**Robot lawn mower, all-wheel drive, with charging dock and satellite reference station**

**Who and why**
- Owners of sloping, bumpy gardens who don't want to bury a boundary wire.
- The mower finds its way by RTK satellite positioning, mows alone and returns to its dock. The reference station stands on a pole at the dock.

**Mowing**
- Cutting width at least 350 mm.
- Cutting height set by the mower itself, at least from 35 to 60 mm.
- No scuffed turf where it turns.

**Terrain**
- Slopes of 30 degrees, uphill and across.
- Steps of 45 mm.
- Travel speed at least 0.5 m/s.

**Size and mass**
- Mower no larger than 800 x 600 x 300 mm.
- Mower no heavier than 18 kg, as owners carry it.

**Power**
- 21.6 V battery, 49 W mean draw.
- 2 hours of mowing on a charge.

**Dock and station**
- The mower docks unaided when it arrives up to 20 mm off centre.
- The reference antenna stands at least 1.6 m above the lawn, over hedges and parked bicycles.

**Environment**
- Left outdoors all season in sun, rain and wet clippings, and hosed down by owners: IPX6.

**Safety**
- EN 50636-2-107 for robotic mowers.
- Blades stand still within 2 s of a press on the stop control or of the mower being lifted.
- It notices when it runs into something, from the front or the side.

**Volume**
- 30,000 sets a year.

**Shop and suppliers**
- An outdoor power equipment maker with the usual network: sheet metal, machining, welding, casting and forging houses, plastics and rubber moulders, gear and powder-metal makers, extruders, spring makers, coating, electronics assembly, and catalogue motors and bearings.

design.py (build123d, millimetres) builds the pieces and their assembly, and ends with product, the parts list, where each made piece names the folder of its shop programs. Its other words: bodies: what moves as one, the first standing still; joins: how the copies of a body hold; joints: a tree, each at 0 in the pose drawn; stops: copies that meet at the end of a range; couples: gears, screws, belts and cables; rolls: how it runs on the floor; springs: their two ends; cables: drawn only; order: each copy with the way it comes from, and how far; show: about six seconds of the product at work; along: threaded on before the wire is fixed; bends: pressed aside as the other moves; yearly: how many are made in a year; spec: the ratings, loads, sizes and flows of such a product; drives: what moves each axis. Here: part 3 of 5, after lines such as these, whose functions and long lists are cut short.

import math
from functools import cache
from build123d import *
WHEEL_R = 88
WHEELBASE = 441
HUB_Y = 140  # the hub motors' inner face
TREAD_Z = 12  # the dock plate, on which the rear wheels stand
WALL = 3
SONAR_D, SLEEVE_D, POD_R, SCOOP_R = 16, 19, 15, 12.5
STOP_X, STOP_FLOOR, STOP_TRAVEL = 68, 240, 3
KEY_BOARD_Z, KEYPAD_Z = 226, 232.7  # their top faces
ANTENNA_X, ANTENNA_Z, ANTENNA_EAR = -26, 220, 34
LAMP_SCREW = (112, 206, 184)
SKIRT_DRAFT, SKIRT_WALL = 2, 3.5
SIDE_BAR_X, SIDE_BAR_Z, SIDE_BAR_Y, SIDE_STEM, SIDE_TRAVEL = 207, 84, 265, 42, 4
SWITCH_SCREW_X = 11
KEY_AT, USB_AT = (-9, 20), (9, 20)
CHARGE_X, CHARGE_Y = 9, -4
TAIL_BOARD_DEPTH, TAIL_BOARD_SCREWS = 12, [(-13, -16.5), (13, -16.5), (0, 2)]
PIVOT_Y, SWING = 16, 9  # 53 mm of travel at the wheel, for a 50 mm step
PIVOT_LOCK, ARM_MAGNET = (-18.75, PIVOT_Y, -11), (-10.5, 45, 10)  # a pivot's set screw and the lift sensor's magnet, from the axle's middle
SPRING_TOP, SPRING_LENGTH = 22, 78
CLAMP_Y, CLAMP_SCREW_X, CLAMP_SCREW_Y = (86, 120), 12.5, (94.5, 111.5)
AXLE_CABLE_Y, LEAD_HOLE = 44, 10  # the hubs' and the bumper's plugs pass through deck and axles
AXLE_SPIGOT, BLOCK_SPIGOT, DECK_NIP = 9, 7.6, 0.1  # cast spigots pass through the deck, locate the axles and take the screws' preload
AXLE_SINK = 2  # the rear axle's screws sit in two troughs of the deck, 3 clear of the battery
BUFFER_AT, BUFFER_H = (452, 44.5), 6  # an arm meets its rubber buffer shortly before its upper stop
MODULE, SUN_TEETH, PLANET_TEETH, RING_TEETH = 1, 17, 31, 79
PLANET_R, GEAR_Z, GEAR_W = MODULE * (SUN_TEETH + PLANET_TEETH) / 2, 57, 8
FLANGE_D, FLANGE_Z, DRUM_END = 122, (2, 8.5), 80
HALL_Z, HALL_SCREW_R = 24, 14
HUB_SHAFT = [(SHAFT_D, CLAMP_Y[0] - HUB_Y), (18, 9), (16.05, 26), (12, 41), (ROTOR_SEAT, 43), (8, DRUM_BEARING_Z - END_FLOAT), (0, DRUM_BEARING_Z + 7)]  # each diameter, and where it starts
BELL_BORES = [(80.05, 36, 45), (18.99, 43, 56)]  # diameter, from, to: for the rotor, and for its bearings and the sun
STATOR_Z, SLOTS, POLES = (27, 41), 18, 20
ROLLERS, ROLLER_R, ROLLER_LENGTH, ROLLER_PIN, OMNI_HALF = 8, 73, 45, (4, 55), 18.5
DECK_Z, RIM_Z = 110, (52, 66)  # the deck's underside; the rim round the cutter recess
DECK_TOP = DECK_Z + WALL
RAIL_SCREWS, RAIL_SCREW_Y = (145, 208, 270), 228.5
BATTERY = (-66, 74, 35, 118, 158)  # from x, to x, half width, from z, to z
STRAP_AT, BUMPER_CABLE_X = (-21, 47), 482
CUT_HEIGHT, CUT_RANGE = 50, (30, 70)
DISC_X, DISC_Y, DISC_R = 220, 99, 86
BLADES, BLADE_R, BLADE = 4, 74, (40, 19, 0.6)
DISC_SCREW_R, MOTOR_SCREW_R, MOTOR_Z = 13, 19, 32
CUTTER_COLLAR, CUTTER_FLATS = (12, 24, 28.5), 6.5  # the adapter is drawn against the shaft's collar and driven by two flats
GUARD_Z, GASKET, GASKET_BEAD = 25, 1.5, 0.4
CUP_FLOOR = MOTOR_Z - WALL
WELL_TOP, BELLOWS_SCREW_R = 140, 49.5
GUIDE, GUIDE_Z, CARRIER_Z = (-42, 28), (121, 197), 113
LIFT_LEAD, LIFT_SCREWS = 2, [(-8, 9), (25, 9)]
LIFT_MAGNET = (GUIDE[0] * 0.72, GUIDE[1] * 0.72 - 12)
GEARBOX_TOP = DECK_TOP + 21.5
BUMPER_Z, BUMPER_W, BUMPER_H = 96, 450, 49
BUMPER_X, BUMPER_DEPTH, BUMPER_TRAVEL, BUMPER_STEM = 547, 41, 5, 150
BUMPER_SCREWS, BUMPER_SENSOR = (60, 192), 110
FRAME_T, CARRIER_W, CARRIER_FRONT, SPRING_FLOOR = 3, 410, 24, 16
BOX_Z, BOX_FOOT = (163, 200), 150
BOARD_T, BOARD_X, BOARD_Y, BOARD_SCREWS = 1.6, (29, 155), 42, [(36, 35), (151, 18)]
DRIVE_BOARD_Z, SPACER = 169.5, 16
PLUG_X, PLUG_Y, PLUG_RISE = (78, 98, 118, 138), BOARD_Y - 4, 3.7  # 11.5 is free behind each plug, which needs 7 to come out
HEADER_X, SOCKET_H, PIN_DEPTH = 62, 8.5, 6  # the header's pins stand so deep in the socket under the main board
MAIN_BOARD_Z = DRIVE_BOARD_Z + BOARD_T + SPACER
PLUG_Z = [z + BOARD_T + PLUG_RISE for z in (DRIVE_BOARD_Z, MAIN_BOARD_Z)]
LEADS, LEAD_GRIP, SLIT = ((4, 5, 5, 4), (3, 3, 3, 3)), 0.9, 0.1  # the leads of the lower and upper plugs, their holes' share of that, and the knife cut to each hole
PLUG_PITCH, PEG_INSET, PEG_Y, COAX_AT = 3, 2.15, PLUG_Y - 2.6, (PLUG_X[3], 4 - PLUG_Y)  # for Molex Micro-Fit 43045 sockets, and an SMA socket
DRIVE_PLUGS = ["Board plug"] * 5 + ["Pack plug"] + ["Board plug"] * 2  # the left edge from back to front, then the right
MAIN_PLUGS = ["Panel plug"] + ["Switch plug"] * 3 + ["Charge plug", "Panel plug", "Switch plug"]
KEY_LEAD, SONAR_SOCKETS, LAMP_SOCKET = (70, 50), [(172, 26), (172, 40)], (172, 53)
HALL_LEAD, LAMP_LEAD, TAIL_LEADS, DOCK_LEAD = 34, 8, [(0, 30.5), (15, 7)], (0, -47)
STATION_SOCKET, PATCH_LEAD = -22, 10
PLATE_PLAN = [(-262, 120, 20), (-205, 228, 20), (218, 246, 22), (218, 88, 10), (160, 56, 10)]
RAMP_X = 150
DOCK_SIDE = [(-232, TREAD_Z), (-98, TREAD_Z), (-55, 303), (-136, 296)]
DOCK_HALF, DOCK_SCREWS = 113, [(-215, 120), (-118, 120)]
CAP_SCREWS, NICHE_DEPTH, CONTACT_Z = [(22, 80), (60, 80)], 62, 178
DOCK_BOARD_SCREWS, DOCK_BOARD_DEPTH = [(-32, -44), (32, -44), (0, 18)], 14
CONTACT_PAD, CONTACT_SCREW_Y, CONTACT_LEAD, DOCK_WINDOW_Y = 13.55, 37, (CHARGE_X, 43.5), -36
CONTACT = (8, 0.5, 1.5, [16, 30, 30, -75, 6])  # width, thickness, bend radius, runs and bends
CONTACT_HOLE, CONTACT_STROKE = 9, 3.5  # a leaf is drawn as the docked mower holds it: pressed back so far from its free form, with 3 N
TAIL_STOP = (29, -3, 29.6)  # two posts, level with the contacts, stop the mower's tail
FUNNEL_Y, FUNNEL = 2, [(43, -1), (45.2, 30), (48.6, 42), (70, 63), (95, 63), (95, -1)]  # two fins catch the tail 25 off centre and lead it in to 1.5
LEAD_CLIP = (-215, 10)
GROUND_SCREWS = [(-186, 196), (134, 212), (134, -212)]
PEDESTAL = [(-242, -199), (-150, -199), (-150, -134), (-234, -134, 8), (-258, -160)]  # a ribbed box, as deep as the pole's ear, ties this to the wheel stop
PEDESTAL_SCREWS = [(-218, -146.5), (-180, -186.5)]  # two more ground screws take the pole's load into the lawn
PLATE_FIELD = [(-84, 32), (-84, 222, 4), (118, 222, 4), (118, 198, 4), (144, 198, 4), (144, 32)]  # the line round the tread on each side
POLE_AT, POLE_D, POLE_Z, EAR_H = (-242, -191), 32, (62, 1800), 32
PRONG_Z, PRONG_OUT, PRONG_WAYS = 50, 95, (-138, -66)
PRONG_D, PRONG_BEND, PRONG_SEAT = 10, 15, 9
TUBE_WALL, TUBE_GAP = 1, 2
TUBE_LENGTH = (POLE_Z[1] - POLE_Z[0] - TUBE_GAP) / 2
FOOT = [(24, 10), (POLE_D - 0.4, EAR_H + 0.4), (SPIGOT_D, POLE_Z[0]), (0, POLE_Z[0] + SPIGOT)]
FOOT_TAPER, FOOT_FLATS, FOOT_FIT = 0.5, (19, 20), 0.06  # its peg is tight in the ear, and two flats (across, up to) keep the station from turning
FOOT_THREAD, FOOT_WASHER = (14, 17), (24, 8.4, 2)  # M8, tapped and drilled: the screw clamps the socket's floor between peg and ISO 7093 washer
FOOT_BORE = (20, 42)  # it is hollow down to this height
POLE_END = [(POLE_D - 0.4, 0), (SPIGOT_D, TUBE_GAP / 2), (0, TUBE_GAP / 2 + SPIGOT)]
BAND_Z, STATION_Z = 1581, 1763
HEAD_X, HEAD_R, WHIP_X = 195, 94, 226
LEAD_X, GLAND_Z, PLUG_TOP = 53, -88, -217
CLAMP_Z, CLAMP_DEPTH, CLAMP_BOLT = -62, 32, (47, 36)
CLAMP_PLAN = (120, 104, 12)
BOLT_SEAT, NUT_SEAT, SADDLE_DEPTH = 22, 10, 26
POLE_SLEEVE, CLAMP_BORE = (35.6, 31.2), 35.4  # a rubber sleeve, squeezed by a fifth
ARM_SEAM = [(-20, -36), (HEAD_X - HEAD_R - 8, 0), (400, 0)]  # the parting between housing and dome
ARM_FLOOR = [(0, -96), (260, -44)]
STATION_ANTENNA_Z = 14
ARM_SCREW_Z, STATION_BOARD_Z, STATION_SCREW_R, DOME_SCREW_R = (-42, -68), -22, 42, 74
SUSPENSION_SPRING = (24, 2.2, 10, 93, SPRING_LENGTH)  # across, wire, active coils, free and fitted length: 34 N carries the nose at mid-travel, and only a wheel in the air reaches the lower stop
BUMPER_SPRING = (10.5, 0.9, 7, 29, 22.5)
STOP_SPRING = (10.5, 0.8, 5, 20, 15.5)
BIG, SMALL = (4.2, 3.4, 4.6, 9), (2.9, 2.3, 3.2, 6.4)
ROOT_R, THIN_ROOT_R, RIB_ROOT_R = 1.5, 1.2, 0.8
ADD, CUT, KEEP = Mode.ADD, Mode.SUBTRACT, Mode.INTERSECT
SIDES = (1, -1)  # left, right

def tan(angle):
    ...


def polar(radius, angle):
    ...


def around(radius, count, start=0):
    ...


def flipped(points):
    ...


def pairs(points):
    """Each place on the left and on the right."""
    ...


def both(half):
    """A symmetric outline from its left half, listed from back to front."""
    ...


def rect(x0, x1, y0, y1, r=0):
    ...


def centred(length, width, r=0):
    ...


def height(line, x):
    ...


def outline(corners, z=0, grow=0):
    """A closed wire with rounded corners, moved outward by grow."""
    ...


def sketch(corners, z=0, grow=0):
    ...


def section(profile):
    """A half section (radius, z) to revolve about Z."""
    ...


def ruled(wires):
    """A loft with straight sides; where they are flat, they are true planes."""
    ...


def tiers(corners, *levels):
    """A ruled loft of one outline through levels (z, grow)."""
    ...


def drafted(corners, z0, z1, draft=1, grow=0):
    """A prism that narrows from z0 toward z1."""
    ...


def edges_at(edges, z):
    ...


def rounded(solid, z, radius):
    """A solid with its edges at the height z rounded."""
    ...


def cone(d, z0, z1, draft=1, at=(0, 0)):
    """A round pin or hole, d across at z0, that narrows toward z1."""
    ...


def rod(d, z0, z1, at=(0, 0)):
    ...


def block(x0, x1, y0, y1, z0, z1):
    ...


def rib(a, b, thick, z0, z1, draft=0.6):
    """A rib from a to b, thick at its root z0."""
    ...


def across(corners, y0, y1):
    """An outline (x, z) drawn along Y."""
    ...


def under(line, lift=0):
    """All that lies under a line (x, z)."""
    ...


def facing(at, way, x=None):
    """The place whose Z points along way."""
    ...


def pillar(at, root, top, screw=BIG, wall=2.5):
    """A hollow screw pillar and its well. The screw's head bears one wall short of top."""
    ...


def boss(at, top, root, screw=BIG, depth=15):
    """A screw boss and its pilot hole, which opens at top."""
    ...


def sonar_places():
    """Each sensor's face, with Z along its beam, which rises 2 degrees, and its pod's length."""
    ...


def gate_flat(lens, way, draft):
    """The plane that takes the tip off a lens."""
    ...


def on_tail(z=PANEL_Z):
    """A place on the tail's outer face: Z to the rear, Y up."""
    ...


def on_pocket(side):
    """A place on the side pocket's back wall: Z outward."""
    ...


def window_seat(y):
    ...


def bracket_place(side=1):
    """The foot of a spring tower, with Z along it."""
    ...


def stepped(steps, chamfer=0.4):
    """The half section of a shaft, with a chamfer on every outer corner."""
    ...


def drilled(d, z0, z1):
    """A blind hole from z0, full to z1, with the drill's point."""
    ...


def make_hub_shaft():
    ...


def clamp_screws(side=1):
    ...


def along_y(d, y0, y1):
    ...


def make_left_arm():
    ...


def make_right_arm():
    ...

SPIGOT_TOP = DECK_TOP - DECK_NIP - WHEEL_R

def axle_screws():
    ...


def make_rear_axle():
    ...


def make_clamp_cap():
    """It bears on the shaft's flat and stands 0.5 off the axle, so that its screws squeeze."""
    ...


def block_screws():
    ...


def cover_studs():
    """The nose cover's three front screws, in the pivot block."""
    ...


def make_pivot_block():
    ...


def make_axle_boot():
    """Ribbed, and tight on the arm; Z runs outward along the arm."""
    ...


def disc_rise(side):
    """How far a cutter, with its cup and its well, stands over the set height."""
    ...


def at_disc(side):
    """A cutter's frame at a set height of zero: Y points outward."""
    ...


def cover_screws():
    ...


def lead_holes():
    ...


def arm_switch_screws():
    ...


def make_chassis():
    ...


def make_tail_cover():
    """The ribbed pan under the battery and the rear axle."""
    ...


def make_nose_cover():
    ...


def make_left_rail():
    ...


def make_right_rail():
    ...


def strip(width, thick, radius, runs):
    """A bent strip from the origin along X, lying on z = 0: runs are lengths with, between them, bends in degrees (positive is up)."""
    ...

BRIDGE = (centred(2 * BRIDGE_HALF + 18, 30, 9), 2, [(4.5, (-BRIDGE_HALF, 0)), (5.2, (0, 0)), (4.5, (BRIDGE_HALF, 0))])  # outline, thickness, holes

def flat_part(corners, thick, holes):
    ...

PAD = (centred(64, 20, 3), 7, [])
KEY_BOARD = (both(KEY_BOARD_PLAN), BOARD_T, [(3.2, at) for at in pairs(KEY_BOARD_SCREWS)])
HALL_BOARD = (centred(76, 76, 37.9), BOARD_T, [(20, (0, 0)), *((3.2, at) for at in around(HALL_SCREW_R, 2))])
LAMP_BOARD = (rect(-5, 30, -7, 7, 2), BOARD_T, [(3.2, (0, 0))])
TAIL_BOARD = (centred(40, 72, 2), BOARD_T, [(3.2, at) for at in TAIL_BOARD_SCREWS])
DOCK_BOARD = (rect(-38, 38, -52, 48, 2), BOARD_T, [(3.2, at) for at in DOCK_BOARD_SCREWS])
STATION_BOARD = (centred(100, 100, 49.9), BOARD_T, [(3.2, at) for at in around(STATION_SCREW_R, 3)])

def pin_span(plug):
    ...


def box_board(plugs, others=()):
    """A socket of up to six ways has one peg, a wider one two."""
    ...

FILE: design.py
def make_main_board():
    x, y = COAX_AT
    return box_board(MAIN_PLUGS, [(1.5, COAX_AT), *((1.7, (x + u, y + v)) for u, v in around(2.54 * math.sqrt(2), 4, 45))])


def make_key_board():
    return flat_part(*KEY_BOARD)


def make_hall_board():
    return flat_part(*HALL_BOARD)


def make_lamp_board():
    return flat_part(*LAMP_BOARD)


def make_tail_board():
    return flat_part(*TAIL_BOARD)


def make_dock_board():
    return flat_part(*DOCK_BOARD)


def make_station_board():
    return flat_part(*STATION_BOARD)


# ================================================================ Dock


def make_dock_plate():
    plan, top = both(PLATE_PLAN), TREAD_Z
    deck = [(-400, top), (RAMP_X, top), (230, 1.8)]
    foot = lambda s: rect(-165, -92, s * 135, s * 200, 5)
    stop = lambda s, sink: ruled([outline(foot(s), top - 4, -sink), outline(rect(-134, -96, s * 138, s * 197, 5), 112 - sink, -sink)])
    screws, (peg, seat), (flats, flats_top), deep = [*pairs(DOCK_SCREWS), LEAD_CLIP], FOOT[0], FOOT_FLATS, EAR_H - 2
    keys = [rib((s * (flats - FOOT_FIT + 8) / 2, -14), (s * (flats - FOOT_FIT + 8) / 2, 14), 8, seat - 1, flats_top - 0.5, FOOT_TAPER) for s in SIDES]
    socket = cone(peg - FOOT_FIT, seat, EAR_H + 1, -FOOT_TAPER).cut(*keys) + rod(FOOT_WASHER[1], 0, seat + 1) + cone(FOOT_WASHER[0] + 0.6, seat - WALL, -1, -1)
    (a, b), ends = PEDESTAL_SCREWS, [(-164, y) for y in (-135.5, -197.5)]
    struts = [(POLE_AT, a), (POLE_AT, b), (POLE_AT, ends[0]), (a, b), (a, (-205, -197.5)), (b, (-196, -135.5)), (b, ends[0]), ends]
    struts += [(POLE_AT, Vector(POLE_AT) + Vector(polar(42, turn))) for turn in (112, 160, 210, 260, 315)]
    with BuildPart() as ear:
        revolve(section([(0, 0), (44, 0), (41, EAR_H - 4), (34, EAR_H), (0, EAR_H)]), Axis.Z)
    with BuildPart() as room:
        add(tiers(plan, (-1, -WALL), (2, -WALL - 0.2), (top - WALL, -12)) & under(deck, -WALL))
        add([rib((x, -250), (x, 250), 2, top, 0, 1) for x in (-180, -60, -20, 16, 96, 140)], mode=CUT)
        add([rib((-270, y), (190, y), 2, top, 0, 1) for y in (-214, -168, -104, -30, 30, 104, 168, 214)], mode=CUT)
        add([drafted(PEDESTAL, deep, 0, 0.6, -0.1), *(rib((-160, y), (-60, y), 2.4, top, 0) for y in (-198.6, -136.4))], mode=CUT)
        add([stop(s, WALL) + drafted(foot(s), top - 4, -1, -1, -WALL) for s in SIDES])
        add([cone(80, -1, EAR_H - 4, 6, POLE_AT), drafted(PEDESTAL, -1, deep - WALL, 0.6, -WALL - 0.2)])
        add([rib(tuple(start)[:2], tuple(end)[:2], 2.6, deep, 0, 0.5) for start, end in struts] + [cone(peg + 8, EAR_H, 0, 0.6, POLE_AT)], mode=CUT)
        add([cone(9, top, 0, 1, at) for at in screws] + [cone(23, top, 0, 1, at) for at in GROUND_SCREWS] + [cone(24, deep, 0, 1, at) for at in PEDESTAL_SCREWS], mode=CUT)
    with BuildPart() as p:
        add(tiers(plan, (0, 0), (3, -0.2), (top, -11)) & under(deck))
        add([stop(s, 0) for s in SIDES] + [drafted(PEDESTAL, 0, deep, 0.6, 0.4)])
        add(Pos(*POLE_AT) * ear.part)
        add(room.part, mode=CUT)
        add([boss(at, top, 0.5, depth=13)[1] for at in screws], mode=CUT)
        add(Pos(*POLE_AT) * socket, mode=CUT)
        add([cone(18, WALL + 1, EAR_H + 1, -0.6, at) + rod(10, -1, top, at) for at in GROUND_SCREWS + PEDESTAL_SCREWS], mode=CUT)  # the ground screws go in on the lawn, and are left out
        grille = [(x, y, w) for x in (28, 42, 56, 70, 84) for y, w in ((52, 34), (85, 26), (136, 54), (191, 38))] + [(x, 52, 34) for x in (106, 120, 132)]
        add([Pos(x, y) * drafted(centred(8, w), top + 1, top - 4, 2) for x, y, w in pairs(grille) + [(x, 147, 28) for x in (-204, -190)]], mode=CUT)
        tread = [(x, y + 14 * (k % 2)) for k, x in enumerate((-76, -60, -44, -28, -12, 4)) for y in range(52, 200, 28)]
        tread += [(x, y + 14 * (k % 2)) for k, x in enumerate((106, 120, 132)) for y in range(86, 180, 28)]
        add([Pos(*at) * drafted(centred(4, 20), top + 1, top - 0.8, 10) for at in pairs(tread)], mode=CUT)
        add([drafted(field, top + 1, top - 0.6, 10, 1.4) - drafted(field, top + 1, top - 0.6, -10, -1.4) for field in (PLATE_FIELD, flipped(PLATE_FIELD))], mode=CUT)
        add([drafted(rect(x, x + 5, s * 104, s * 226), height(deck, x) + 1, height(deck, x) - 1.2, 10) for x in (160, 172, 184, 196) for s in SIDES], mode=CUT)
    return p.part


def dock_place(k):
    """The frame of one of the tower's faces, at the start of edge k of DOCK_SIDE: Z outward, Y along that edge."""
    (x0, z0), (x1, z1) = DOCK_SIDE[k], DOCK_SIDE[k + 1]
    return facing((x0, 0, z0), (z1 - z0, 0, x0 - x1), (0, 1, 0))


def supply_notch():
    """Where the supply lead leaves under the tower's back."""
    back, foot = DOCK_SIDE[0]
    return drafted(rect(back - 8, back + 12, -3.2, 3.2), foot - 1, foot + 7, 3)


def make_dock_tower():
    """A hood, open to the front and below, with a flange that is screwed to the plate."""
    (back, foot), (front, _), _, (top_back, top) = DOCK_SIDE

    def hood(sink):
        plans = [outline([(x, -half, 14), (0, -half), (0, half), (x, half, 14)], z, -sink) for x, half, z in ((back, DOCK_HALF, foot), (top_back + (top_back - back) / 10, DOCK_HALF - 4, top + (top - foot) / 10))]
        return ruled(plans) - dock_place(2) * block(-300, 300, -300, 300, -sink, 100)

    with BuildPart() as room:
        add(hood(WALL))
        fillet([edge for edge in room.faces().sort_by(Axis.Z)[-1].edges() if edge.center().X < -1], ROOT_R)
    with BuildPart() as p:
        add(hood(0))
        add(drafted(rect(back - 3, 0, -DOCK_HALF - 14, DOCK_HALF + 14, 10), foot, foot + WALL, 3))
        fillet([edge for edge in edges_at(p.edges(Select.NEW), foot + WALL) if edge.center().X < -1], ROOT_R)
        add(room.part, mode=CUT)
        add(dock_place(1) * block(-300, 300, -100, 400, 0, 200), mode=CUT)
        add([rod(BIG[2], foot - 1, foot + 5, at) for at in pairs(DOCK_SCREWS)], mode=CUT)
        add([on_dock_top() * Pos(*at) * cone(4.2, 1, -WALL - 1, -7) for at in pairs(CAP_SCREWS)], mode=CUT)
        add(supply_notch(), mode=CUT)
    return p.part


def on_dock_top():
    """The tower's top, at its rear edge: X forward."""
    (x1, z1), (x0, z0) = DOCK_SIDE[2:]
    return facing((x0, 0, z0), (z0 - z1, 0, x1 - x0), (x1 - x0, 0, z1 - z0))


def make_dock_cap():
    plan = both([(-4, 111, 12), (122, 113, 12), (122, 72, 6), (92, 50, 6)])
    posts = [boss(at, 0, 14, depth=12.5) for at in pairs(CAP_SCREWS)]
    with BuildPart() as p:
        add(tiers(plan, (0, 0), (9, -1), (16, -5.5)))
        add(rounded(tiers([(x, y, max(r, 9)) for x, y, r in plan], (-1, -2.4), (8, -3.4), (13.5, -6.9)), 13.5, ROOT_R), mode=CUT)
        add([post for post, _ in posts])
        add([hole for _, hole in posts], mode=CUT)
    return p.part


def in_niche():
    """The niche's back wall at the contacts: Z forward, Y up along it."""
    return dock_place(1) * Pos(0, CONTACT_Z - TREAD_Z - 6, -NICHE_DEPTH)


def make_dock_liner():
    """The tower's front: a frame round the niche that takes the mower's tail."""
    length = math.dist(*DOCK_SIDE[1:3])
    frame = [(-DOCK_HALF, 0.6, 2), (DOCK_HALF, 0.6, 2), (DOCK_HALF - 3.6, length - 0.6, 2), (3.6 - DOCK_HALF, length - 0.6, 2)]
    niche = lambda grow: ruled([outline(rect(-w, w, y0, y1, 8), z, grow) for w, y0, y1, z in ((90, 6, length - 9, 5 - 2 * grow / 3), (66, 20, length - 30, -NICHE_DEPTH - grow))])
    inside = dock_place(1).inverse() * in_niche()
    posts, stops = [boss(at, -DOCK_BOARD_DEPTH, -1, SMALL, 11) for at in DOCK_BOARD_SCREWS], [(s * TAIL_STOP[0], *TAIL_STOP[1:]) for s in SIDES]
    fin = across(FUNNEL, FUNNEL_Y - 3, FUNNEL_Y + 3) & rib((0, FUNNEL_Y), (99, FUNNEL_Y), 3.2, -2, 70, 0.5)
    pad, roots = inside * Pos(0, CONTACT_SCREW_Y + 2), [(s * CHARGE_X, CONTACT_SCREW_Y) for s in SIDES]
    with BuildPart() as room:
        add(rounded(niche(0), -NICHE_DEPTH, ROOT_R))
        add([inside * fin, inside * fin.mirror(Plane.YZ)], mode=CUT)
        fillet(room.edges(Select.NEW), RIB_ROOT_R)
    with BuildPart() as p:
        add(tiers(frame, (0, 0), (2, -0.04), (WALL + 1, -1.4)))
        add(rounded(niche(WALL), -NICHE_DEPTH - WALL, ROOT_R + WALL))
        fillet(edges_at(p.edges(Select.NEW), 0), ROOT_R)
        add(room.part, mode=CUT)
        add([pad * drafted(centred(38, 20, 3), -1, CONTACT_PAD + 1, 2), *(inside * cone(13, -1, z, 2, (x, y)) for x, y, z in stops), *(inside * post for post, _ in posts)])
        fillet(p.edges(Select.NEW), THIN_ROOT_R)
        add(pad * drafted(centred(33, 15, 1), -4, CONTACT_PAD - 2.5, 2), mode=CUT)
        add([inside * cone(6, CONTACT_PAD - 11, CONTACT_PAD - 1, -1, at) for at in roots])
        holes = [cone(8, -4, z - 2.5, 2, (x, y)) for x, y, z in stops]
        holes += [hole for _, hole in posts] + window_seat(DOCK_WINDOW_Y) + [boss(at, CONTACT_PAD, 0, SMALL, 10)[1] for at in roots]
        holes += [Pos(*at) * drafted(centred(CONTACT[0] + 0.3, 30), CONTACT_PAD, CONTACT_PAD + 2, -5) for at in roots]  # these keep the leaves upright
        holes += [rod(2.4, 0, CONTACT_PAD + 1, (s * CONTACT_LEAD[0], CONTACT_LEAD[1])) for s in SIDES]
        add([inside * hole for hole in holes], mode=CUT)
        add(inside * rib((0, DOCK_WINDOW_Y - 8), (0, DOCK_WINDOW_Y + 8), 1.6, -1.4, 0.3 - DOCK_BOARD_DEPTH))  # parts the left beam from the right
    return p.part


def make_dock_contact():
    with BuildPart() as p:
        add(strip(*CONTACT))
        add(rod(SMALL[2], -1, 1, (CONTACT_HOLE, 0)), mode=CUT)
    return p.part


# ================================================================ Pole and station


def make_pole_tube():
    with BuildPart() as p:
        with BuildSketch():
            Circle(POLE_D / 2)
            Circle(POLE_D / 2 - TUBE_WALL, mode=CUT)
        extrude(amount=TUBE_LENGTH)
    return p.part


def foot_profile():
    """The foot's half section; its peg widens toward the shoulder."""
    profile = stepped(FOOT, 0.6)
    r, z = profile[3]
    return [*profile[:3], (r + (z - FOOT[0][1]) * tan(FOOT_TAPER), z), *profile[4:]]


def make_pole_foot():
    flats, flats_top = FOOT_FLATS
    with BuildPart() as p:
        revolve(section(foot_profile()), Axis.Z)
        add([block(s * flats / 2, s * 20, -20, 20, 0, flats_top) for s in SIDES], mode=CUT)
        add(Pos(0, 0, FOOT[0][1]) * (rod(8, 0, FOOT_THREAD[0]) + drilled(6.8, 0, FOOT_THREAD[1])), mode=CUT)
        add(drilled(FOOT_BORE[0], FOOT[-1][1], FOOT_BORE[1]), mode=CUT)
        add([facing((0, 0, PRONG_Z), (*polar(1, way), 0)) * rod(PRONG_D + 0.2, 20, PRONG_SEAT - 2) for way in PRONG_WAYS], mode=CUT)
    return p.part


def make_prong():
    with BuildPart() as p:
        with BuildLine(Plane.XZ):
            FilletPolyline((PRONG_SEAT, PRONG_Z), (PRONG_OUT, PRONG_Z), (PRONG_OUT, 0), radius=PRONG_BEND)
        with BuildSketch(Plane((PRONG_OUT, 0, 0))):
            Circle(PRONG_D / 2)
        sweep()
    return p.part


def make_pole_end():
    """Welded into a tube and tapped M10, so that the two tubes screw together on a stud."""
    with BuildPart() as p:
        revolve(section([(0, 0), (POLE_END[0][0] / 2, 0), *stepped(POLE_END, 0.3)[3:]]), Axis.Z)
        add(rod(10, -1, POLE_END[-1][1] + 1), mode=CUT)
    return p.part


def clamp_bolts():
    return pairs([(s * CLAMP_BOLT[0], CLAMP_BOLT[1]) for s in SIDES])


def clamp_half(plate, depth):
    """Half of the station's clamp: Z from the pole's axis outward, Y up. The bolts draw the halves solid together round the rubber sleeve."""
    plan = centred(*CLAMP_PLAN)
    with BuildPart() as room:
        add(rounded(drafted(plan, -0.5, plate - WALL, 1, -WALL), plate - WALL, ROOT_R))
        add(rounded(drafted(centred(58, 86, 4), plate - WALL - 1, depth - WALL, 10), depth - WALL, THIN_ROOT_R))
        add([rib((-x, y), (x, y), 2.4, depth, -1) for x, y in (*pairs([(62, CLAMP_BOLT[1])]), (31, 7))], mode=CUT)
        fillet(room.edges(Select.NEW).filter_by(lambda edge: edge.center().Z > 0), RIB_ROOT_R)
        add([cone(14, -1, plate - 2, -1, at) for at in clamp_bolts()], mode=CUT)
    with BuildPart() as p:
        add(tiers(plan, (0, 0), (plate - WALL, -plate * tan(1)), (plate, -2)))
        add(drafted(centred(65, 93, 7), plate - 1, depth, 10))
        fillet(edges_at(p.edges(Select.NEW), plate), ROOT_R)
        add(room.part, mode=CUT)
        add(along_y(CLAMP_BORE, -60, 60), mode=CUT)
    return p.part


def make_front_clamp():
    with BuildPart() as p:
        add(clamp_half(CLAMP_DEPTH - 3, CLAMP_DEPTH))
        add([cone(10, BOLT_SEAT, CLAMP_DEPTH, -1, at) + cone(5.5, BOLT_SEAT + 1, -0.5, -1, at) for at in clamp_bolts()], mode=CUT)
        add([rod(BIG[2], CLAMP_DEPTH - 5, CLAMP_DEPTH + 1, (0, z - CLAMP_Z)) for z in ARM_SCREW_Z], mode=CUT)
    return p.part


def make_rear_clamp():
    """A saddle, with an ear on each side to hold it by."""
    ears = [Pos(s * CLAMP_BOLT[0], 0) for s in SIDES]
    with BuildPart() as p:
        add(clamp_half(NUT_SEAT, SADDLE_DEPTH))
        add([ear * tiers(centred(14, 32, 6), (NUT_SEAT - 1, 0), (SADDLE_DEPTH + 1, -0.6), (SADDLE_DEPTH + 4, -3)) for ear in ears])
        fillet(edges_at(p.edges(Select.NEW), NUT_SEAT), THIN_ROOT_R)
        add([ear * rounded(drafted(centred(9, 27, 3.5), NUT_SEAT - WALL, SADDLE_DEPTH + 1, 2), SADDLE_DEPTH + 1, THIN_ROOT_R) for ear in ears], mode=CUT)
        add([cone(5.5, NUT_SEAT + 1, -0.5, -1, at) for at in clamp_bolts()], mode=CUT)
    return p.part


def station_plan():
    return both([(CLAMP_DEPTH - 4, 26), (WHIP_X + 13, 19, 12)])


def bowl(sink=0):
    profile = [(0, 1), (HEAD_R - sink, 1), (HEAD_R - 0.3 - sink, -4 + sink * 0.4, sink), (64 - sink * 0.4, -36 + sink, 12 - sink), (0, -38 + sink)]
    return Pos(HEAD_X, 0) * Rot(0, 0, 90) * Solid.revolve(section(profile), 360, Axis.Z)


def status_window(grow=0):
    return drafted(rect(HEAD_X + 67, HEAD_X + 79, -22, 22, 5.5), 0, -40, -3.5, grow - 1)


def station_ports():
    """What a side core forms: the arm's end face, its two screw holes, and the slots that core out their rib."""
    z = sum(ARM_SCREW_Z) / 2
    slots = [drafted(rect(-1.6, 1.6, y0, y1, 1.2), 1, -12) for y0, y1 in ((-8, 8), (-30, -18))]
    face = block(-32, 32, -40, 40, 0, 4).fuse(*slots, *(cone(3.5, 1, -13, 0.5, (0, at - z)) for at in ARM_SCREW_Z))
    return [(facing((CLAMP_DEPTH, 0, z), (-1, 0, 0), (0, -1, 0)), face)]


def dome_screws():
    return [(HEAD_X + x, y) for x, y in around(DOME_SCREW_R, 4, 45)]


@cache
def station_housing_body():
    trough = lambda sink: drafted(station_plan(), 0.5, -100, 2, -sink) - under(ARM_FLOOR, sink)
    pillars = [pillar(at, -40, -2, SMALL, 2.2) for at in dome_screws()]
    posts = [boss((HEAD_X + x, y), STATION_BOARD_Z, -60, SMALL, 11) for x, y in around(STATION_SCREW_R, 3)]
    with BuildPart() as room:
        add(trough(2.6) & drafted(rect(CLAMP_DEPTH + WALL, 400, -50, 50), 1, -100, 1))
        fillet(room.edges().filter_by(lambda edge: edge.center().Z < 0 and edge.center().X < WHIP_X - 10 or edge in room.faces().sort_by(Axis.Z)[0].edges()), THIN_ROOT_R)
        add(bowl(2.6))
        add([post for post, _ in pillars + posts], mode=CUT)
        add(drafted(rect(0, CLAMP_DEPTH + 14.5, -3.8, 3.8, 2), ARM_SCREW_Z[0] + 5, -100, -0.6), mode=CUT)
        add(cone(14, -47, -60, -2, (WHIP_X, 0)), mode=CUT)
    with BuildPart() as p:
        add(bowl())
        add(trough(0))
        fillet(p.edges(Select.NEW).filter_by(lambda edge: edge.center().Z < 0), ROOT_R)
        add([cone(17, -47, -54, 2, (WHIP_X, 0)), cone(18, GLAND_Z + 5, GLAND_Z, 2, (LEAD_X, 0))])
        add(room.part, mode=CUT)
        add(under(ARM_SEAM), mode=KEEP)
        add([hole for _, hole in pillars + posts] + [status_window(), rod(6.4, -60, -40, (WHIP_X, 0)), rod(8, GLAND_Z - 1, GLAND_Z + 12, (LEAD_X, 0))], mode=CUT)
    return p.part


def make_station_housing():
    with BuildPart() as p:
        add(station_housing_body())
        add([place * port for place, port in station_ports()], mode=CUT)
    return p.part


def make_station_lens():
    with BuildPart() as p:
        add(bowl() & status_window(-0.06))
        add(bowl(2.6), mode=CUT)
        split(bisect_by=gate_flat(p.part, Vector(0, 1, 0), 1), keep=Keep.BOTTOM)
    return p.part


def make_station_dome():
    def dome(sink):
        profile = [(0, 0), (HEAD_R - sink, 0), (90.5 - sink * 0.85, 13.5 - sink * 0.6, 22 - sink), (58 - sink * 0.25, 27.5 - sink, 110), (14, 30 - sink, 200), (0, 30 - sink)]
        return Pos(HEAD_X, 0) * Rot(0, 0, 90) * Solid.revolve(section(profile), 360, Axis.Z)

    posts = [boss(at, -2, 30, SMALL, 12) for at in dome_screws()] + [boss((HEAD_X + s * ANTENNA_EAR, 0), STATION_ANTENNA_Z, 30, SMALL, 10) for s in SIDES]
    with BuildPart() as p:
        add(dome(0))
        add(drafted(rect(CLAMP_DEPTH + 0.5, HEAD_X - HEAD_R + 12, -25.2, 25.2), -30, 5) & (under(ARM_SEAM, 2.6) - under(ARM_SEAM)))  # the arm's lid
        add(dome(2.6), mode=CUT)
        add([post & (dome(1.2) + block(0, 400, -99, 99, -5, 0.5)) for post, _ in posts])
        add([hole for _, hole in posts], mode=CUT)
    return p.part


# ================================================================ Coil springs, drawn as tubes of their fitted length


def ring(outer, inner, z0, z1):
    with BuildPart() as p:
        with BuildSketch(Plane.XY.offset(z0)):
            Circle(outer / 2)
            Circle(inner / 2, mode=CUT)
        extrude(amount=z1 - z0)
    return p.part


def coil(outer, wire, coils, free, fitted):
    return ring(outer, outer - 2 * wire, 0, fitted)


def make_suspension_spring():
    return coil(*SUSPENSION_SPRING)


def make_bumper_spring():
    return coil(*BUMPER_SPRING)


def make_stop_spring():
    return coil(*STOP_SPRING)


# ================================================================ Bought parts

HEADS = {("ISO4762", 4): (7, 4, 3), ("ISO4762", 5): (8.5, 5, 4), ("ISO7380", 4): (7.6, 2.2, 2.5), ("ISO7380", 5): (9.5, 2.75, 3), ("ISO7380", 8): (14, 4.4, 5),
         ("ISO7045", 3): (5.6, 2.4, 0), ("TAPPING", 4.2): (8, 3.5, 0), ("TAPPING", 2.9): (5.5, 2.4, 0), ("WASHER", 2.9): (10, 2.4, 0)}  # across, high, hexagon socket (0: cross recess)


def turned(profile):
    with BuildPart() as p:
        revolve(section(profile), Axis.Z)
    return p.part


def make_screw(kind, d, length):
    (wide, high, key), r = HEADS[kind, d], d / 2
    tip = [(0, -length), (r * 0.2, -length), (r, d * 0.8 - length)] if d % 1 else [(0, -length), (r * 0.76, -length), (r, d * 0.12 - length)]
    head = {"ISO4762": [(wide / 2, high * 0.9), (wide * 0.45, high)], "ISO7380": [(wide / 2, high * 0.15), (wide * 0.39, high * 0.68), (wide * 0.22, high)],
            "WASHER": [(wide / 2, 0.8), (2.75, 0.8), (1.8, high)]}.get(kind, [(wide / 2, high * 0.5), (wide * 0.31, high)])
    with BuildPart() as p:
        revolve(section([*tip, (r, 0), (wide / 2, 0), *head, (0, high)]), Axis.Z)
        with BuildSketch(Plane.XY.offset(high)):
            if key:
                RegularPolygon(key / 2, 6, major_radius=False)
            else:
                Rectangle(d, d / 4)
                Rectangle(d / 4, d)
        extrude(amount=-high * 0.55, mode=CUT)
    return p.part


def make_washer_screw(d, length, washer):
    """A button head screw with a large captive washer, from the washer's underside."""
    with BuildPart() as p:
        add([Pos(0, 0, 1.2) * make_screw("ISO7380", d, length), rod(washer, 0, 1.2)])
    return p.part


def make_nut(d, flats, high):
    with BuildPart() as p:
        with BuildSketch():
            RegularPolygon(flats / 2, 6, major_radius=False)
            Circle(d / 2, mode=CUT)
        extrude(amount=high)
    return p.part


def make_lock_nut(d, flats, high, overall):
    """With its nylon insert."""
    with BuildPart() as p:
        add(make_nut(d, flats, high))
        revolve(section([(d / 2, high), (flats * 0.47, high), (flats * 0.4, overall), (d / 2, overall)]), Axis.Z)
    return p.part


def make_set_screw():
    with BuildPart() as p:
        revolve(section([(0, -6), (1.14, -6), (1.5, -5.64), (1.5, 0), (0, 0)]), Axis.Z)
        with BuildSketch():
            RegularPolygon(1.5 / 2, 6, major_radius=False)
        extrude(amount=-2.3, mode=CUT)
    return p.part


def make_flush_screw():
    """Countersunk and thread-forming, 2.9 x 9.5."""
    with BuildPart() as p:
        revolve(section([(0, -9.5), (0.3, -9.5), (1.45, -7.2), (1.45, -1.3), (2.75, 0), (0, 0)]), Axis.Z)
        add([block(-1.4, 1.4, -0.35, 0.35, -1.1, 0), block(-0.35, 0.35, -1.4, 1.4, -1.1, 0)], mode=CUT)
    return p.part


def make_dowel(d, length):
    return turned(stepped([(d, 0), (0, length)], d / 10))


def make_o_ring(bore, cord):
    with BuildPart() as p:
        Torus((bore + cord) / 2, cord / 2)
    return p.part


def make_stator():
    z0, z1 = STATOR_Z
    with BuildPart() as p:
        add([rod(38, z0, z1), rod(23, z0 - 1, z0), *(rod(6, HALL_Z, z0, at) for at in around(HALL_SCREW_R, 2))])
        with PolarLocations(0, SLOTS):
            add([block(18, 33, -1.6, 1.6, z0, z1), block(20.5, 31.5, -3.2, 3.2, z0 - 2.5, z1 + 2.5), block(32.4, 34.6, -4.8, 4.8, z0, z1)])
        add([rod(16, 20, 45), *(rod(3, HALL_Z - 1, HALL_Z + 7, at) for at in around(HALL_SCREW_R, 2))], mode=CUT)
    return p.part


def make_magnet_ring():
    with BuildPart() as p:
        add(ring(80, 76, STATOR_Z[0], BELL_BORES[0][2]))
        with PolarLocations(0, POLES):
            add(block(35.5, 38.2, -4.8, 4.8, *STATOR_Z))
    return p.part


def make_cutter_motor():
    with BuildPart() as p:
        add([turned([(0, MOTOR_Z), (28, MOTOR_Z, 1), (28, MOTOR_Z + 48, 3), (0, MOTOR_Z + 48)]), rod(16, CUP_FLOOR, MOTOR_Z)])
        add([rod(8.06, 20, MOTOR_Z + 44), *(rod(4, MOTOR_Z, MOTOR_Z + 7, at) for at in around(MOTOR_SCREW_R, 3, 90))], mode=CUT)
    return p.part

def make_cutter_shaft():
    collar, foot, top = CUTTER_COLLAR
    with BuildPart() as p:
        revolve(section(stepped([(6, 4), (8, 12.5), (collar, foot), (8, top), (0, MOTOR_Z + 44)])), Axis.Z)
        add([block(s * CUTTER_FLATS / 2, s * 5, -5, 5, 12, foot) for s in SIDES], mode=CUT)
    return p.part


def make_lift_motor():
    with BuildPart() as p:
        extrude(sketch(rect(-15, 31, -16, 16, 3), DECK_TOP), GEARBOX_TOP - DECK_TOP, dir=(0, 0, 1))
        add(facing((31, 0, DECK_TOP + 12.5), (1, 0, 0)) * (rod(24.4, 0, 31) + rod(22, 31, 44)))
        add([rod(6.06, DECK_TOP + 3, GEARBOX_TOP), *(rod(3, DECK_TOP, DECK_TOP + 7, at) for at in pairs(LIFT_SCREWS))], mode=CUT)
    return p.part


def make_lead_screw():
    return turned(stepped([(6, DECK_TOP + 3), (8, GEARBOX_TOP + 0.2), (5, GUIDE_Z[1] - 0.2), (0, GUIDE_Z[1] + 3)]))


def make_lead_nut():
    with BuildPart() as p:
        add([rod(22, CARRIER_Z, CARRIER_Z - 3.5), rod(10.2, CARRIER_Z, CARRIER_Z + 10.5)])
        add([rod(8.1, 90, 130), *(rod(3, 90, CARRIER_Z, at) for at in around(8, 2))], mode=CUT)
    return p.part


def make_battery():
    x0, x1, half, z0, z1 = BATTERY
    with BuildPart() as p:
        add(across(rect(x0, x1, z0, z1, 6), -half, half))
    return p.part


def make_sonar():
    return turned([(0, -11.5), (SONAR_D / 2, -11.5), (SONAR_D / 2, 0.8, 0.6), (0, 0.8)])


def make_antenna():
    """A ceramic patch on its ground plane, with the amplifier's can under it."""
    with BuildPart() as p:
        add(flat_part(centred(2 * ANTENNA_EAR + 8, 50, 3), BOARD_T, [(3.2, at) for at in around(ANTENNA_EAR, 2)]))
        add([block(-18, 18, -18, 18, BOARD_T, 8), block(-14, 14, -14, 14, -3, 0)])
    return p.part


def make_hall_switch():
    """Its lead leaves toward +Y."""
    return flat_part(centred(9, 16, 1), 5, [])


def make_side_switch():
    return flat_part(rect(-4, SWITCH_SCREW_X + 4, -8, 8, 1), 5, [(3, (SWITCH_SCREW_X, 0))])


def make_deck_grommet():
    """Slit on one side, and pushed in from above once the lead's plug has passed the hole."""
    r = LEAD_HOLE / 2
    with BuildPart() as p:
        revolve(section([(2, -1.5), (r - 0.4, -1.5), (r + 0.7, 0), (r + 0.25, 0), (r + 0.25, WALL), (r + 1, WALL), (r + 1, WALL + 1.5, 0.6), (2, WALL + 1.5)]), Axis.Z)
        add(block(0, 2 * r, -SLIT / 2, SLIT / 2, -2, 2 * WALL), mode=CUT)
    return p.part


def make_lead_clip():
    """A P-clip, from its screw's hole on the floor; the lead runs along X."""
    with BuildPart() as p:
        with BuildSketch(Plane.YZ):
            with Locations((-LEAD_CLIP[1], 3.5)):
                Circle(3.5)
            add(sketch(rect(-LEAD_CLIP[1], 5, 0, WALL)))
            with Locations((-LEAD_CLIP[1], 3.5)):
                Circle(2, mode=CUT)
        extrude(amount=5, both=True)
        add(rod(BIG[2], -1, 4), mode=CUT)
    return p.part


def make_buffer():
    return turned([(0, -BUFFER_H), (3.35, -BUFFER_H), (4, 0), (2.15, 0), (2.15, WALL), (2.6, WALL), (1.5, WALL + 3), (0, WALL + 3)])


def make_board_plug(plug):
    """A right-angle socket of two rows with its latching plug; the lead leaves toward +Y."""
    half = pin_span(plug) / 2
    with BuildPart() as p:
        add([block(-half - 3.3, half + 3.3, -8, 2, 0, 7.4), block(-half - 1.9, half + 1.9, 2, 10, 0.4, 7), block(-1.8, 1.8, -2, 9, 7, 9.6)])
    return p.part


def make_coax_plug():
    """A right-angle SMA socket with its plug; the lead leaves toward +Y."""
    with BuildPart() as p:
        add([block(-3.5, 3.5, -7.5, -0.5, 0, 7.4), facing((0, 0, PLUG_RISE), (0, 1, 0)) * (rod(6.35, -1, 4.5) + rod(8, 4.5, 10))])
    return p.part


def make_stacking_header():
    with BuildPart() as p:
        extrude(sketch(centred(5, 25.4)), SPACER - SOCKET_H, dir=(0, 0, 1))
        with BuildSketch(Plane.XY.offset(SPACER - SOCKET_H)):
            with GridLocations(2.54, 2.54, 2, 10):
                Rectangle(0.64, 0.64)
        extrude(amount=PIN_DEPTH)
    return p.part


def make_stacking_socket():
    """From its mouth."""
    with BuildPart() as p:
        extrude(sketch(centred(5, 25.4)), SOCKET_H, dir=(0, 0, 1))
        with BuildSketch():
            with GridLocations(2.54, 2.54, 2, 10):
                Rectangle(0.7, 0.7)
        extrude(amount=PIN_DEPTH + 1, mode=CUT)
    return p.part


def make_spacer():
    with BuildPart() as p:
        add([make_nut(3, 5.5, SPACER), rod(3, 0, SPACER - 7), rod(3, -5, 0)])
    return p.part


def make_vent():
    return turned([(0, -5), (3.5, -5), (4.4, -2.6), (3.95, -2.6), (3.95, 0), (6, 0), (6, 2.5, 1), (0, 2.5)])


def make_bumper_plug():
    """A sealed socket in the bumper's frame, with the mower's plug in it."""
    return turned([(0, -26), (3, -26), (4.5, -20), (4.5, -4), (5.5, -4), (5.5, 0), (3.95, 0), (3.95, FRAME_T + 0.1), (4.4, FRAME_T + 0.1), (3.6, 7), (0, 7)])


def make_hub_plug():
    """A socket, potted into the hub shaft's bore, with the lead's plug in it; from the shaft's end."""
    return turned([(0, -24), (2.6, -24), (4.3, -16), (4.3, 0), (3.45, 0), (3.45, 10), (0, 10)])


def make_round_plug():
    """A four-pole M12 plug with its boot, from where the lead enters."""
    return turned([(0, 0), (3.6, 0), (5, 18), (8.5, 28), (8.5, 52), (7, 52), (7, 74), (0, 74)])


def make_plug_nut():
    return turned([(7, 54), (9.5, 54, 1), (9.5, 78, 1), (7, 78)])


def make_lead_gland():
    return turned([(2.5, 8.5), (3.7, 8.5), (4.8, 6.2), (4.2, 6.2), (4.2, 0), (8, 0), (8, -5, 1), (5.5, -7), (3.6, -20), (2.5, -20)])


def make_whip():
    """From its seat downward, with the stud of its SMA bulkhead socket."""
    return turned([(0, 12), (3, 12), (3, 0), (7.5, 0), (7.5, -28, 2), (6.5, -34), (6, -221, 4), (0, -221)])


def make_tube_plug():
    r = POLE_D / 2
    return turned([(0, 2), (r, 2, 1), (r, 0), (r - TUBE_WALL + 0.04, 0), (r - TUBE_WALL + 0.04, -12), (r - 3, -12), (r - 3, 0), (0, 0)])


# ================================================================ Where everything stands

DOCK = Rot(0, 0, -90)
MOWER = DOCK * Pos(WHEELBASE, 0, WHEEL_R) * Rot(0, math.degrees(math.asin(TREAD_Z / WHEELBASE)), 0) * Pos(-WHEELBASE, 0, -WHEEL_R)
OVER = Rot(180, 0, 0)
REAR, FRONT = MOWER * Pos(0, 0, WHEEL_R), MOWER * Pos(WHEELBASE, 0, WHEEL_R)
HUBS = [MOWER * facing((x, s * HUB_Y, WHEEL_R), (0, s, 0), (-s, 0, 0)) for x in (0, WHEELBASE) for s in SIDES]
CLAMPS = [axle * Rot(0, 0, 90 - s * 90) for axle in (REAR, FRONT) for s in SIDES]
PLANETS = [hub * Pos(*polar(PLANET_R, a), GEAR_Z) * Rot(0, 0, a * (1 + SUN_TEETH / PLANET_TEETH)) for hub in HUBS for a in (0, 120, 240)]
ROWS = [(hub * Pos(0, 0, FLANGE_Z[1] + OMNI_HALF * (1 + 2 * row)), row * 180 / ROLLERS) for hub in HUBS[2:] for row in (0, 1)]
ROLLER_AXES = [row * Rot(0, 0, turn + 360 * k / ROLLERS) * Pos(ROLLER_R, 0) * Rot(90, 0, 0) for row, turn in ROWS for k in range(ROLLERS)]
PIVOTS = [FRONT * Pos(0, s * PIVOT_Y) * Rot(0, 90, 0) for s in SIDES]
SPRINGS = [MOWER * bracket_place(s) * Pos(0, 0, SPRING_TOP - SPRING_LENGTH) for s in SIDES]
LIFT = MOWER * Pos(DISC_X, 0, 0)
CARRIER = LIFT * Pos(0, 0, CUT_HEIGHT)
CUTTERS = [MOWER * at_disc(s) * Pos(0, 0, CUT_HEIGHT) for s in SIDES]
RINGS = [MOWER * at_disc(s) * Pos(0, 0, WELL_TOP - WALL - GASKET) for s in SIDES]
BLADE_AXES = [cutter * Rot(0, 0, 360 * k / BLADES + 45 * n) * Pos(BLADE_R, 0) for n, cutter in enumerate(CUTTERS) for k in range(BLADES)]
DISCS = [cutter * Rot(0, 0, 45 * n) for n, cutter in enumerate(CUTTERS)]
BUMPER = MOWER * facing((BUMPER_X, 0, BUMPER_Z), (1, 0, 0), (0, 1, 0))
POCKETS = [MOWER * on_pocket(s) for s in SIDES]
STEMS = [BUMPER * Pos(s * BUMPER_STEM, 0, SPRING_FLOOR) for s in SIDES] + [pocket * Pos(s * SIDE_STEM, 0) for pocket in POCKETS for s in SIDES]
STOP = MOWER * Pos(STOP_X, 0, STOP_FLOOR)
SONAR_FACES = [MOWER * place for place, _ in sonar_places()]
LAMPS = [MOWER * Pos(x, y, z - BOARD_T) * Rot(0, 0, math.copysign(120, y)) for x, y, z in pairs([LAMP_SCREW])]
TAIL = MOWER * on_tail()
TAIL_BOARD_AT = TAIL * Pos(0, 0, -TAIL_BOARD_DEPTH - BOARD_T)
NICHE, DOCK_TOP = DOCK * in_niche(), DOCK * on_dock_top()
DOCK_BOARD_AT = NICHE * Pos(0, 0, -DOCK_BOARD_DEPTH - BOARD_T)
POLE = DOCK * Pos(*POLE_AT)
STATION = POLE * Pos(0, 0, STATION_Z)
JAWS = [STATION * facing((0, 0, CLAMP_Z), (s, 0, 0), (0, s, 0)) for s in SIDES]
GLAND = STATION * Pos(LEAD_X, 0, GLAND_Z)
LEAD_ENDS = [DOCK * facing((-290, 0, 9.5), (-1, 0, 0)), STATION * Pos(LEAD_X, 0, PLUG_TOP) * OVER]
ANTENNAS = [MOWER * Pos(ANTENNA_X, 0, ANTENNA_Z - BOARD_T), STATION * Pos(HEAD_X, 0, STATION_ANTENNA_Z - BOARD_T)]
SWITCHES = [*(BUMPER * Pos(s * BUMPER_SENSOR, 0, CARRIER_FRONT - 2.5) * Rot(0, 0, -s * 90) * OVER for s in SIDES), *(pocket * Pos(0, 0, -SKIRT_WALL) * Rot(0, 180, 0) for pocket in POCKETS),
            LIFT * Pos(*LIFT_MAGNET, GUIDE_Z[1] + BRIDGE[1])]
ARM_SWITCHES = [MOWER * Pos(WHEELBASE + x, y, DECK_TOP + 2.5) * turn * Pos(0, 0, -2.5) for (x, y, _), turn in zip(pairs([ARM_MAGNET]), (Rot(0, 0, 180), Rot(0, 180, 0)))]
JOINT = POLE * Pos(0, 0, sum(POLE_Z) / 2)
MAGNETS = [*(BUMPER * Pos(s * BUMPER_SENSOR, 0, CARRIER_FRONT + BUMPER_TRAVEL + 1) for s in SIDES), *(pocket * Pos(0, 0, SIDE_TRAVEL + 1) for pocket in POCKETS),
           CARRIER * Pos(*LIFT_MAGNET, CARRIER_Z + 9), TAIL * Pos(*KEY_AT, -8)]
PLUGS = [MOWER * Pos(x, s * PLUG_Y, z + BOARD_T) * Rot(0, 0, 90 - s * 90) for z in (DRIVE_BOARD_Z, MAIN_BOARD_Z) for s in SIDES for x in PLUG_X]


def down(frame, spots, z):
    """Screws that go in along the frame's -Z, with their heads on the height z."""
    return [frame * Pos(x, y, z) for x, y, *_ in spots]


def up(frame, spots, z):
    return [place * OVER for place in down(frame, spots, z)]


def shell_screws(spots):
    return [MOWER * Pos(x, y, z - 2.5) * OVER for x, y, z in pairs(spots)]


def placed(piece, places):
    return [place * piece for place in places]


def board_plugs(plug):
    return placed(make_board_plug(plug), [place for place, name in zip(PLUGS, DRIVE_PLUGS + MAIN_PLUGS) if name == plug])


# ================================================================ Cable runs, as corners (x, y, z) or (x, y, z, body)


def spot(frame, *point):
    return [round(v, 2) for v in (frame * Pos(*point)).position]


def heading(frame, way=(0, 0, 1)):
    return [round(v, 5) for v in (frame * Pos(*way)).position - frame.position]


def cable(d, corners, frame=MOWER, body="frame", finish="black rubber"):
    """Straight runs with round bends of three and a half diameters."""
    spots, bodies = [Vector(*c[:3]) for c in corners], [c[3] if len(c) > 3 else body for c in corners]
    runs = [(b - a).normalized() for a, b in zip(spots, spots[1:])]
    marks = [(bodies[0], spots[0], runs[0])]
    for on, corner, u, v in zip(bodies[1:], spots[1:], runs, runs[1:]):
        half, radius = math.acos(u.dot(v)) / 2, 3.5 * d
        leg = radius * math.tan(half)
        marks += [(on, corner - u * leg, u), (on, corner + (v - u).normalized() * radius * (1 / math.cos(half) - 1), (u + v).normalized()), (on, corner + v * leg, v)]
    marks.append((bodies[-1], spots[-1], runs[-1]))
    return {"d": d, "finish": finish, "through": [[on, spot(frame, *at), heading(frame, tuple(way))] for on, at, way in marks]}


def from_box(side, level, plug, out, *corners):
    """From a board's plug, out through the grommet, and on along corners that are given for the left side."""
    run = [(PLUG_X[plug], PLUG_Y + 10, PLUG_Z[level]), (PLUG_X[plug], out, PLUG_Z[level]), *corners]
    return [(x, side * y, *rest) for x, y, *rest in run]


def into_hub(x, top, *body):
    """Down through deck and axle to the plug in the hub shaft's end."""
    return [(x, AXLE_CABLE_Y, top), (x, AXLE_CABLE_Y, WHEEL_R, *body), (x, CLAMP_Y[0] - 24, WHEEL_R, *body)]


def inside_hub(x, side):
    """From that plug's socket along the hollow shaft, and out of its slot to the Hall board, where it is soldered before the rotor goes on."""
    return [(x, side * (CLAMP_Y[0] + 10), WHEEL_R), (x, side * (HUB_Y + 19), WHEEL_R), (x, side * (HUB_Y + HALL_Z - BOARD_T - 2), WHEEL_R + HALL_LEAD)]


def into_keys(socket, side, z):
    return [(socket[0], side * socket[1], level) for level in (z, KEY_BOARD_Z - BOARD_T)]


def local(frame, *points, to=MOWER):
    return [tuple((to.inverse() * frame * Pos(*point)).position) for point in points]


def harness():
    cables, lead = [], [(0, 8, 2.5), (0, 22, 2.5)]
    splice = WHEELBASE + ARM_MAGNET[0], 0, 135  # where the arms' sensors join the bumper's lead
    for k, (s, arm) in enumerate(zip(SIDES, ("left arm", "right arm"))):
        cables += [
            cable(4, from_box(s, 0, 0, 81, (78, 81, 144), *into_hub(0, 144))),
            cable(4, from_box(s, 0, 3, 95, (146, 120, 118), (178, 172, 118), (268, 170, 118), (292, 80, 118), (350, 48, 132), *into_hub(WHEELBASE, 132, arm))),
            cable(4, inside_hub(0, s)),
            cable(4, inside_hub(WHEELBASE, s), body=arm),
            cable(5, from_box(s, 0, 2, 130, (150, 160, 192), (205, DISC_Y, 196, "lift"), (205, DISC_Y, CUT_HEIGHT + disc_rise(s) + MOTOR_Z + 48, "lift"))),
            cable(3, [*from_box(s, 1, 2, 186, (160, 215, 165), (SIDE_BAR_X, 229, 132)), *local(SWITCHES[2 + k], lead[0])]),
            cable(3, [*local(SONAR_FACES[k], (0, 0, -11.5), (0, 0, -30)), (200, s * 30, 208), *into_keys(SONAR_SOCKETS[0], s, 206)]),
            cable(3, [*local(SONAR_FACES[2 + k], (0, 0, -11.5), (0, 0, -26)), (200, s * 62, 207), *into_keys(SONAR_SOCKETS[1], s, 206)]),
            cable(3, [*local(LAMPS[k], (LAMP_LEAD, 0, 0), (LAMP_LEAD, 0, -12)), (104, s * 180, 170), (104, s * 130, 206), (168, s * 92, 208), *into_keys(LAMP_SOCKET, s, 206)]),
            cable(2, local(TAIL, (s * CHARGE_X, CHARGE_Y, -0.6), (s * CHARGE_X, CHARGE_Y, -TAIL_BOARD_DEPTH))),
            cable(2, [*local(BUMPER, (s * 4, WHEEL_R - BUMPER_Z, 5.5), (s * 16, WHEEL_R - BUMPER_Z, 5.5), (s * 70, WHEEL_R - BUMPER_Z, 16)), *local(SWITCHES[k], *lead[::-1])]),
            cable(2, [(s * CONTACT_LEAD[0], CONTACT_LEAD[1], z) for z in (CONTACT_PAD, -DOCK_BOARD_DEPTH)], NICHE, "dock"),
        ]
    return cables + [
        cable(5, from_box(1, 0, 1, 104, (110, 106, 120), (152, 72, 120), (176, 44, 120), (215, 32, 122), (272, 32, 125.5), (272, 12.2, 125.5))),
        cable(5, from_box(-1, 0, 1, 86, (98, 86, 139), (98, 10, 139), (BATTERY[1], 10, 139))),
        cable(3, from_box(1, 1, 1, 140, (124, 146, 126), (174, 180, 126), (274, 176, 126), (284, 120, 126), (345, 0, splice[2]), splice)),
        cable(3, [splice, (BUMPER_CABLE_X, 0, splice[2]), (BUMPER_CABLE_X, 0, WHEEL_R), (BUMPER_X - 26, 0, WHEEL_R)]),
        cable(2, [*local(ARM_SWITCHES[0], lead[0], (0, 16, 2.5), (0, 16, 22)), splice]),
        cable(2, [*local(ARM_SWITCHES[1], lead[0], (0, 16, 2.5), (0, 16, -17)), splice]),
        cable(3, from_box(1, 1, 0, 86, (78, 86, 214), *into_keys(KEY_LEAD, 1, 213))),
        cable(3, [*from_box(1, 1, 3, 82), (local(SWITCHES[4], lead[1])[0][0], 82, 201.5), *local(SWITCHES[4], lead[0])]),
        cable(3, from_box(-1, 1, 3, 84, (138, 84, 222), (40, 66, 216), (ANTENNA_X + 6, 36, 216.8), (ANTENNA_X + 6, 14, 216.8))),
        cable(3, [*from_box(-1, 1, 1, 102, (62, 88, 192), (10, 60, 184), (-14, 14, 192)), *local(TAIL_BOARD_AT, (*TAIL_LEADS[0], -22), (*TAIL_LEADS[0], 0))]),
        cable(3, [*from_box(-1, 1, 0, 87, (50, 72, 176), (10, 62, 174), (-14, 14, 174)), *local(TAIL_BOARD_AT, (*TAIL_LEADS[1], -22), (*TAIL_LEADS[1], 0))]),
        cable(4, [*local(DOCK_BOARD_AT, (*DOCK_LEAD, 0), (*DOCK_LEAD, -20), to=DOCK), (-200, 0, 15.5), (-272, 0, 15.5), (-280, 0, 9.5), (-290, 0, 9.5)], DOCK, "dock"),
        cable(5, [(LEAD_X, 0, PLUG_TOP, "hanging plug"), (LEAD_X, 0, GLAND_Z + 22), (110, 0, -46), (HEAD_X - 40, 0, -28), (HEAD_X + STATION_SOCKET, 0, STATION_BOARD_Z - 2.5)], STATION, "dock"),
        cable(2, [(WHIP_X, 0, -42), (WHIP_X, 0, STATION_BOARD_Z)], STATION, "dock"),
        cable(2, [(HEAD_X + PATCH_LEAD, 0, z) for z in (STATION_ANTENNA_Z - BOARD_T - 3, STATION_BOARD_Z + BOARD_T)], STATION, "dock"),
    ]


if __name__ == "__main__":
    big_screw, short_screw = make_screw("TAPPING", 4.2, 16), make_screw("TAPPING", 4.2, 13)
    small_screw, longer_screw, stem_screw = make_screw("TAPPING", 2.9, 9.5), make_screw("TAPPING", 2.9, 13), make_screw("WASHER", 2.9, 9.5)
    m4x8, m4x10, m4x12 = (make_screw("ISO7380", 4, length) for length in (8, 10, 12))
    m3x6, m3x8 = (make_screw("ISO7045", 3, length) for length in (6, 8))
    rotor_seats = [hub * Pos(0, 0, z) for hub in HUBS for z in (43, 48)]
    pads = [(-40, DECK_TOP), (45, DECK_TOP), (STRAP_AT[0], BOX_Z[0] - PAD[1]), (50, BOX_Z[0] - PAD[1])]
    guides = [(s * GUIDE[0], s * GUIDE[1]) for s in SIDES]
    ears = around(ANTENNA_EAR, 2)

    assembly = Compound(children=[
        # chassis
        MOWER * make_chassis(),  # Chassis-1
        MOWER * make_tail_cover(),  # Tail cover-1
        MOWER * make_nose_cover(),  # Nose cover-1
        MOWER * make_left_rail(),  # Left rail-1
        MOWER * make_right_rail(),  # Right rail-1
        *placed(big_screw, up(MOWER, cover_screws(), DECK_Z - 2.5)),  # Cover screw
        *placed(m4x10, up(FRONT, cover_studs(), RIM_Z[1] - WHEEL_R - 2.5)),  # Nose screw
        *placed(big_screw, up(MOWER, pairs([(x, RAIL_SCREW_Y) for x in RAIL_SCREWS]), RIM_Z[0] - WALL)),  # Rail screw
        *placed(make_deck_grommet(), down(MOWER, lead_holes(), DECK_Z)),  # Deck grommet
        # axles
        REAR * make_rear_axle(),  # Rear axle-1
        *placed(make_washer_screw(5, 16, 15), down(REAR, axle_screws(), SPIGOT_TOP - AXLE_SINK + DECK_NIP)),  # Axle screw
        FRONT * make_pivot_block(),  # Pivot block-1
        *placed(make_washer_screw(4, 10, 12), down(FRONT, block_screws(), SPIGOT_TOP + DECK_NIP)),  # Block screw
        *placed(make_dowel(10, 50), [pivot * Pos(0, 0, -25) for pivot in PIVOTS]),  # Pivot shaft
        *placed(make_set_screw(), up(FRONT, pairs([PIVOT_LOCK]), PIVOT_LOCK[2])),  # Pivot screw
        *placed(ring(12.04, 10.06, -15, 15), PIVOTS),  # Pivot bush
        FRONT * make_left_arm(),  # Left arm-1
        FRONT * make_right_arm(),  # Right arm-1
        *placed(make_axle_boot(), [FRONT * facing((0, s * 64.5, 0), (0, s, 0), (1, 0, 0)) for s in SIDES]),  # Axle boot
        *placed(make_buffer(), down(MOWER, pairs([BUFFER_AT]), DECK_Z)),  # Buffer
        *placed(turned(stepped([(6, 0), (0, 5)], 0.15)), down(FRONT, pairs([ARM_MAGNET]), ARM_MAGNET[2])),  # Arm magnet
        *placed(make_side_switch(), ARM_SWITCHES),  # Arm switch
        *placed(m3x8, up(MOWER, arm_switch_screws(), DECK_Z)),  # Arm switch screw
        *placed(make_suspension_spring(), SPRINGS),  # Suspension spring
        *placed(make_clamp_cap(), CLAMPS),  # Clamp cap
        *placed(make_screw("ISO4762", 4, 16), [at for clamp in CLAMPS for at in up(clamp, clamp_screws(), -6.5)]),  # Clamp screw
        # hub motors
        *placed(make_hub_shaft(), HUBS),  # Hub shaft
        *placed(make_hub_plug(), [hub * Pos(0, 0, HUB_SHAFT[0][1]) for hub in HUBS]),  # Hub plug
        *placed(make_stator(), HUBS),  # Stator
        *placed(make_hall_board(), [hub * Pos(0, 0, HALL_Z) * OVER for hub in HUBS]),  # Hall board
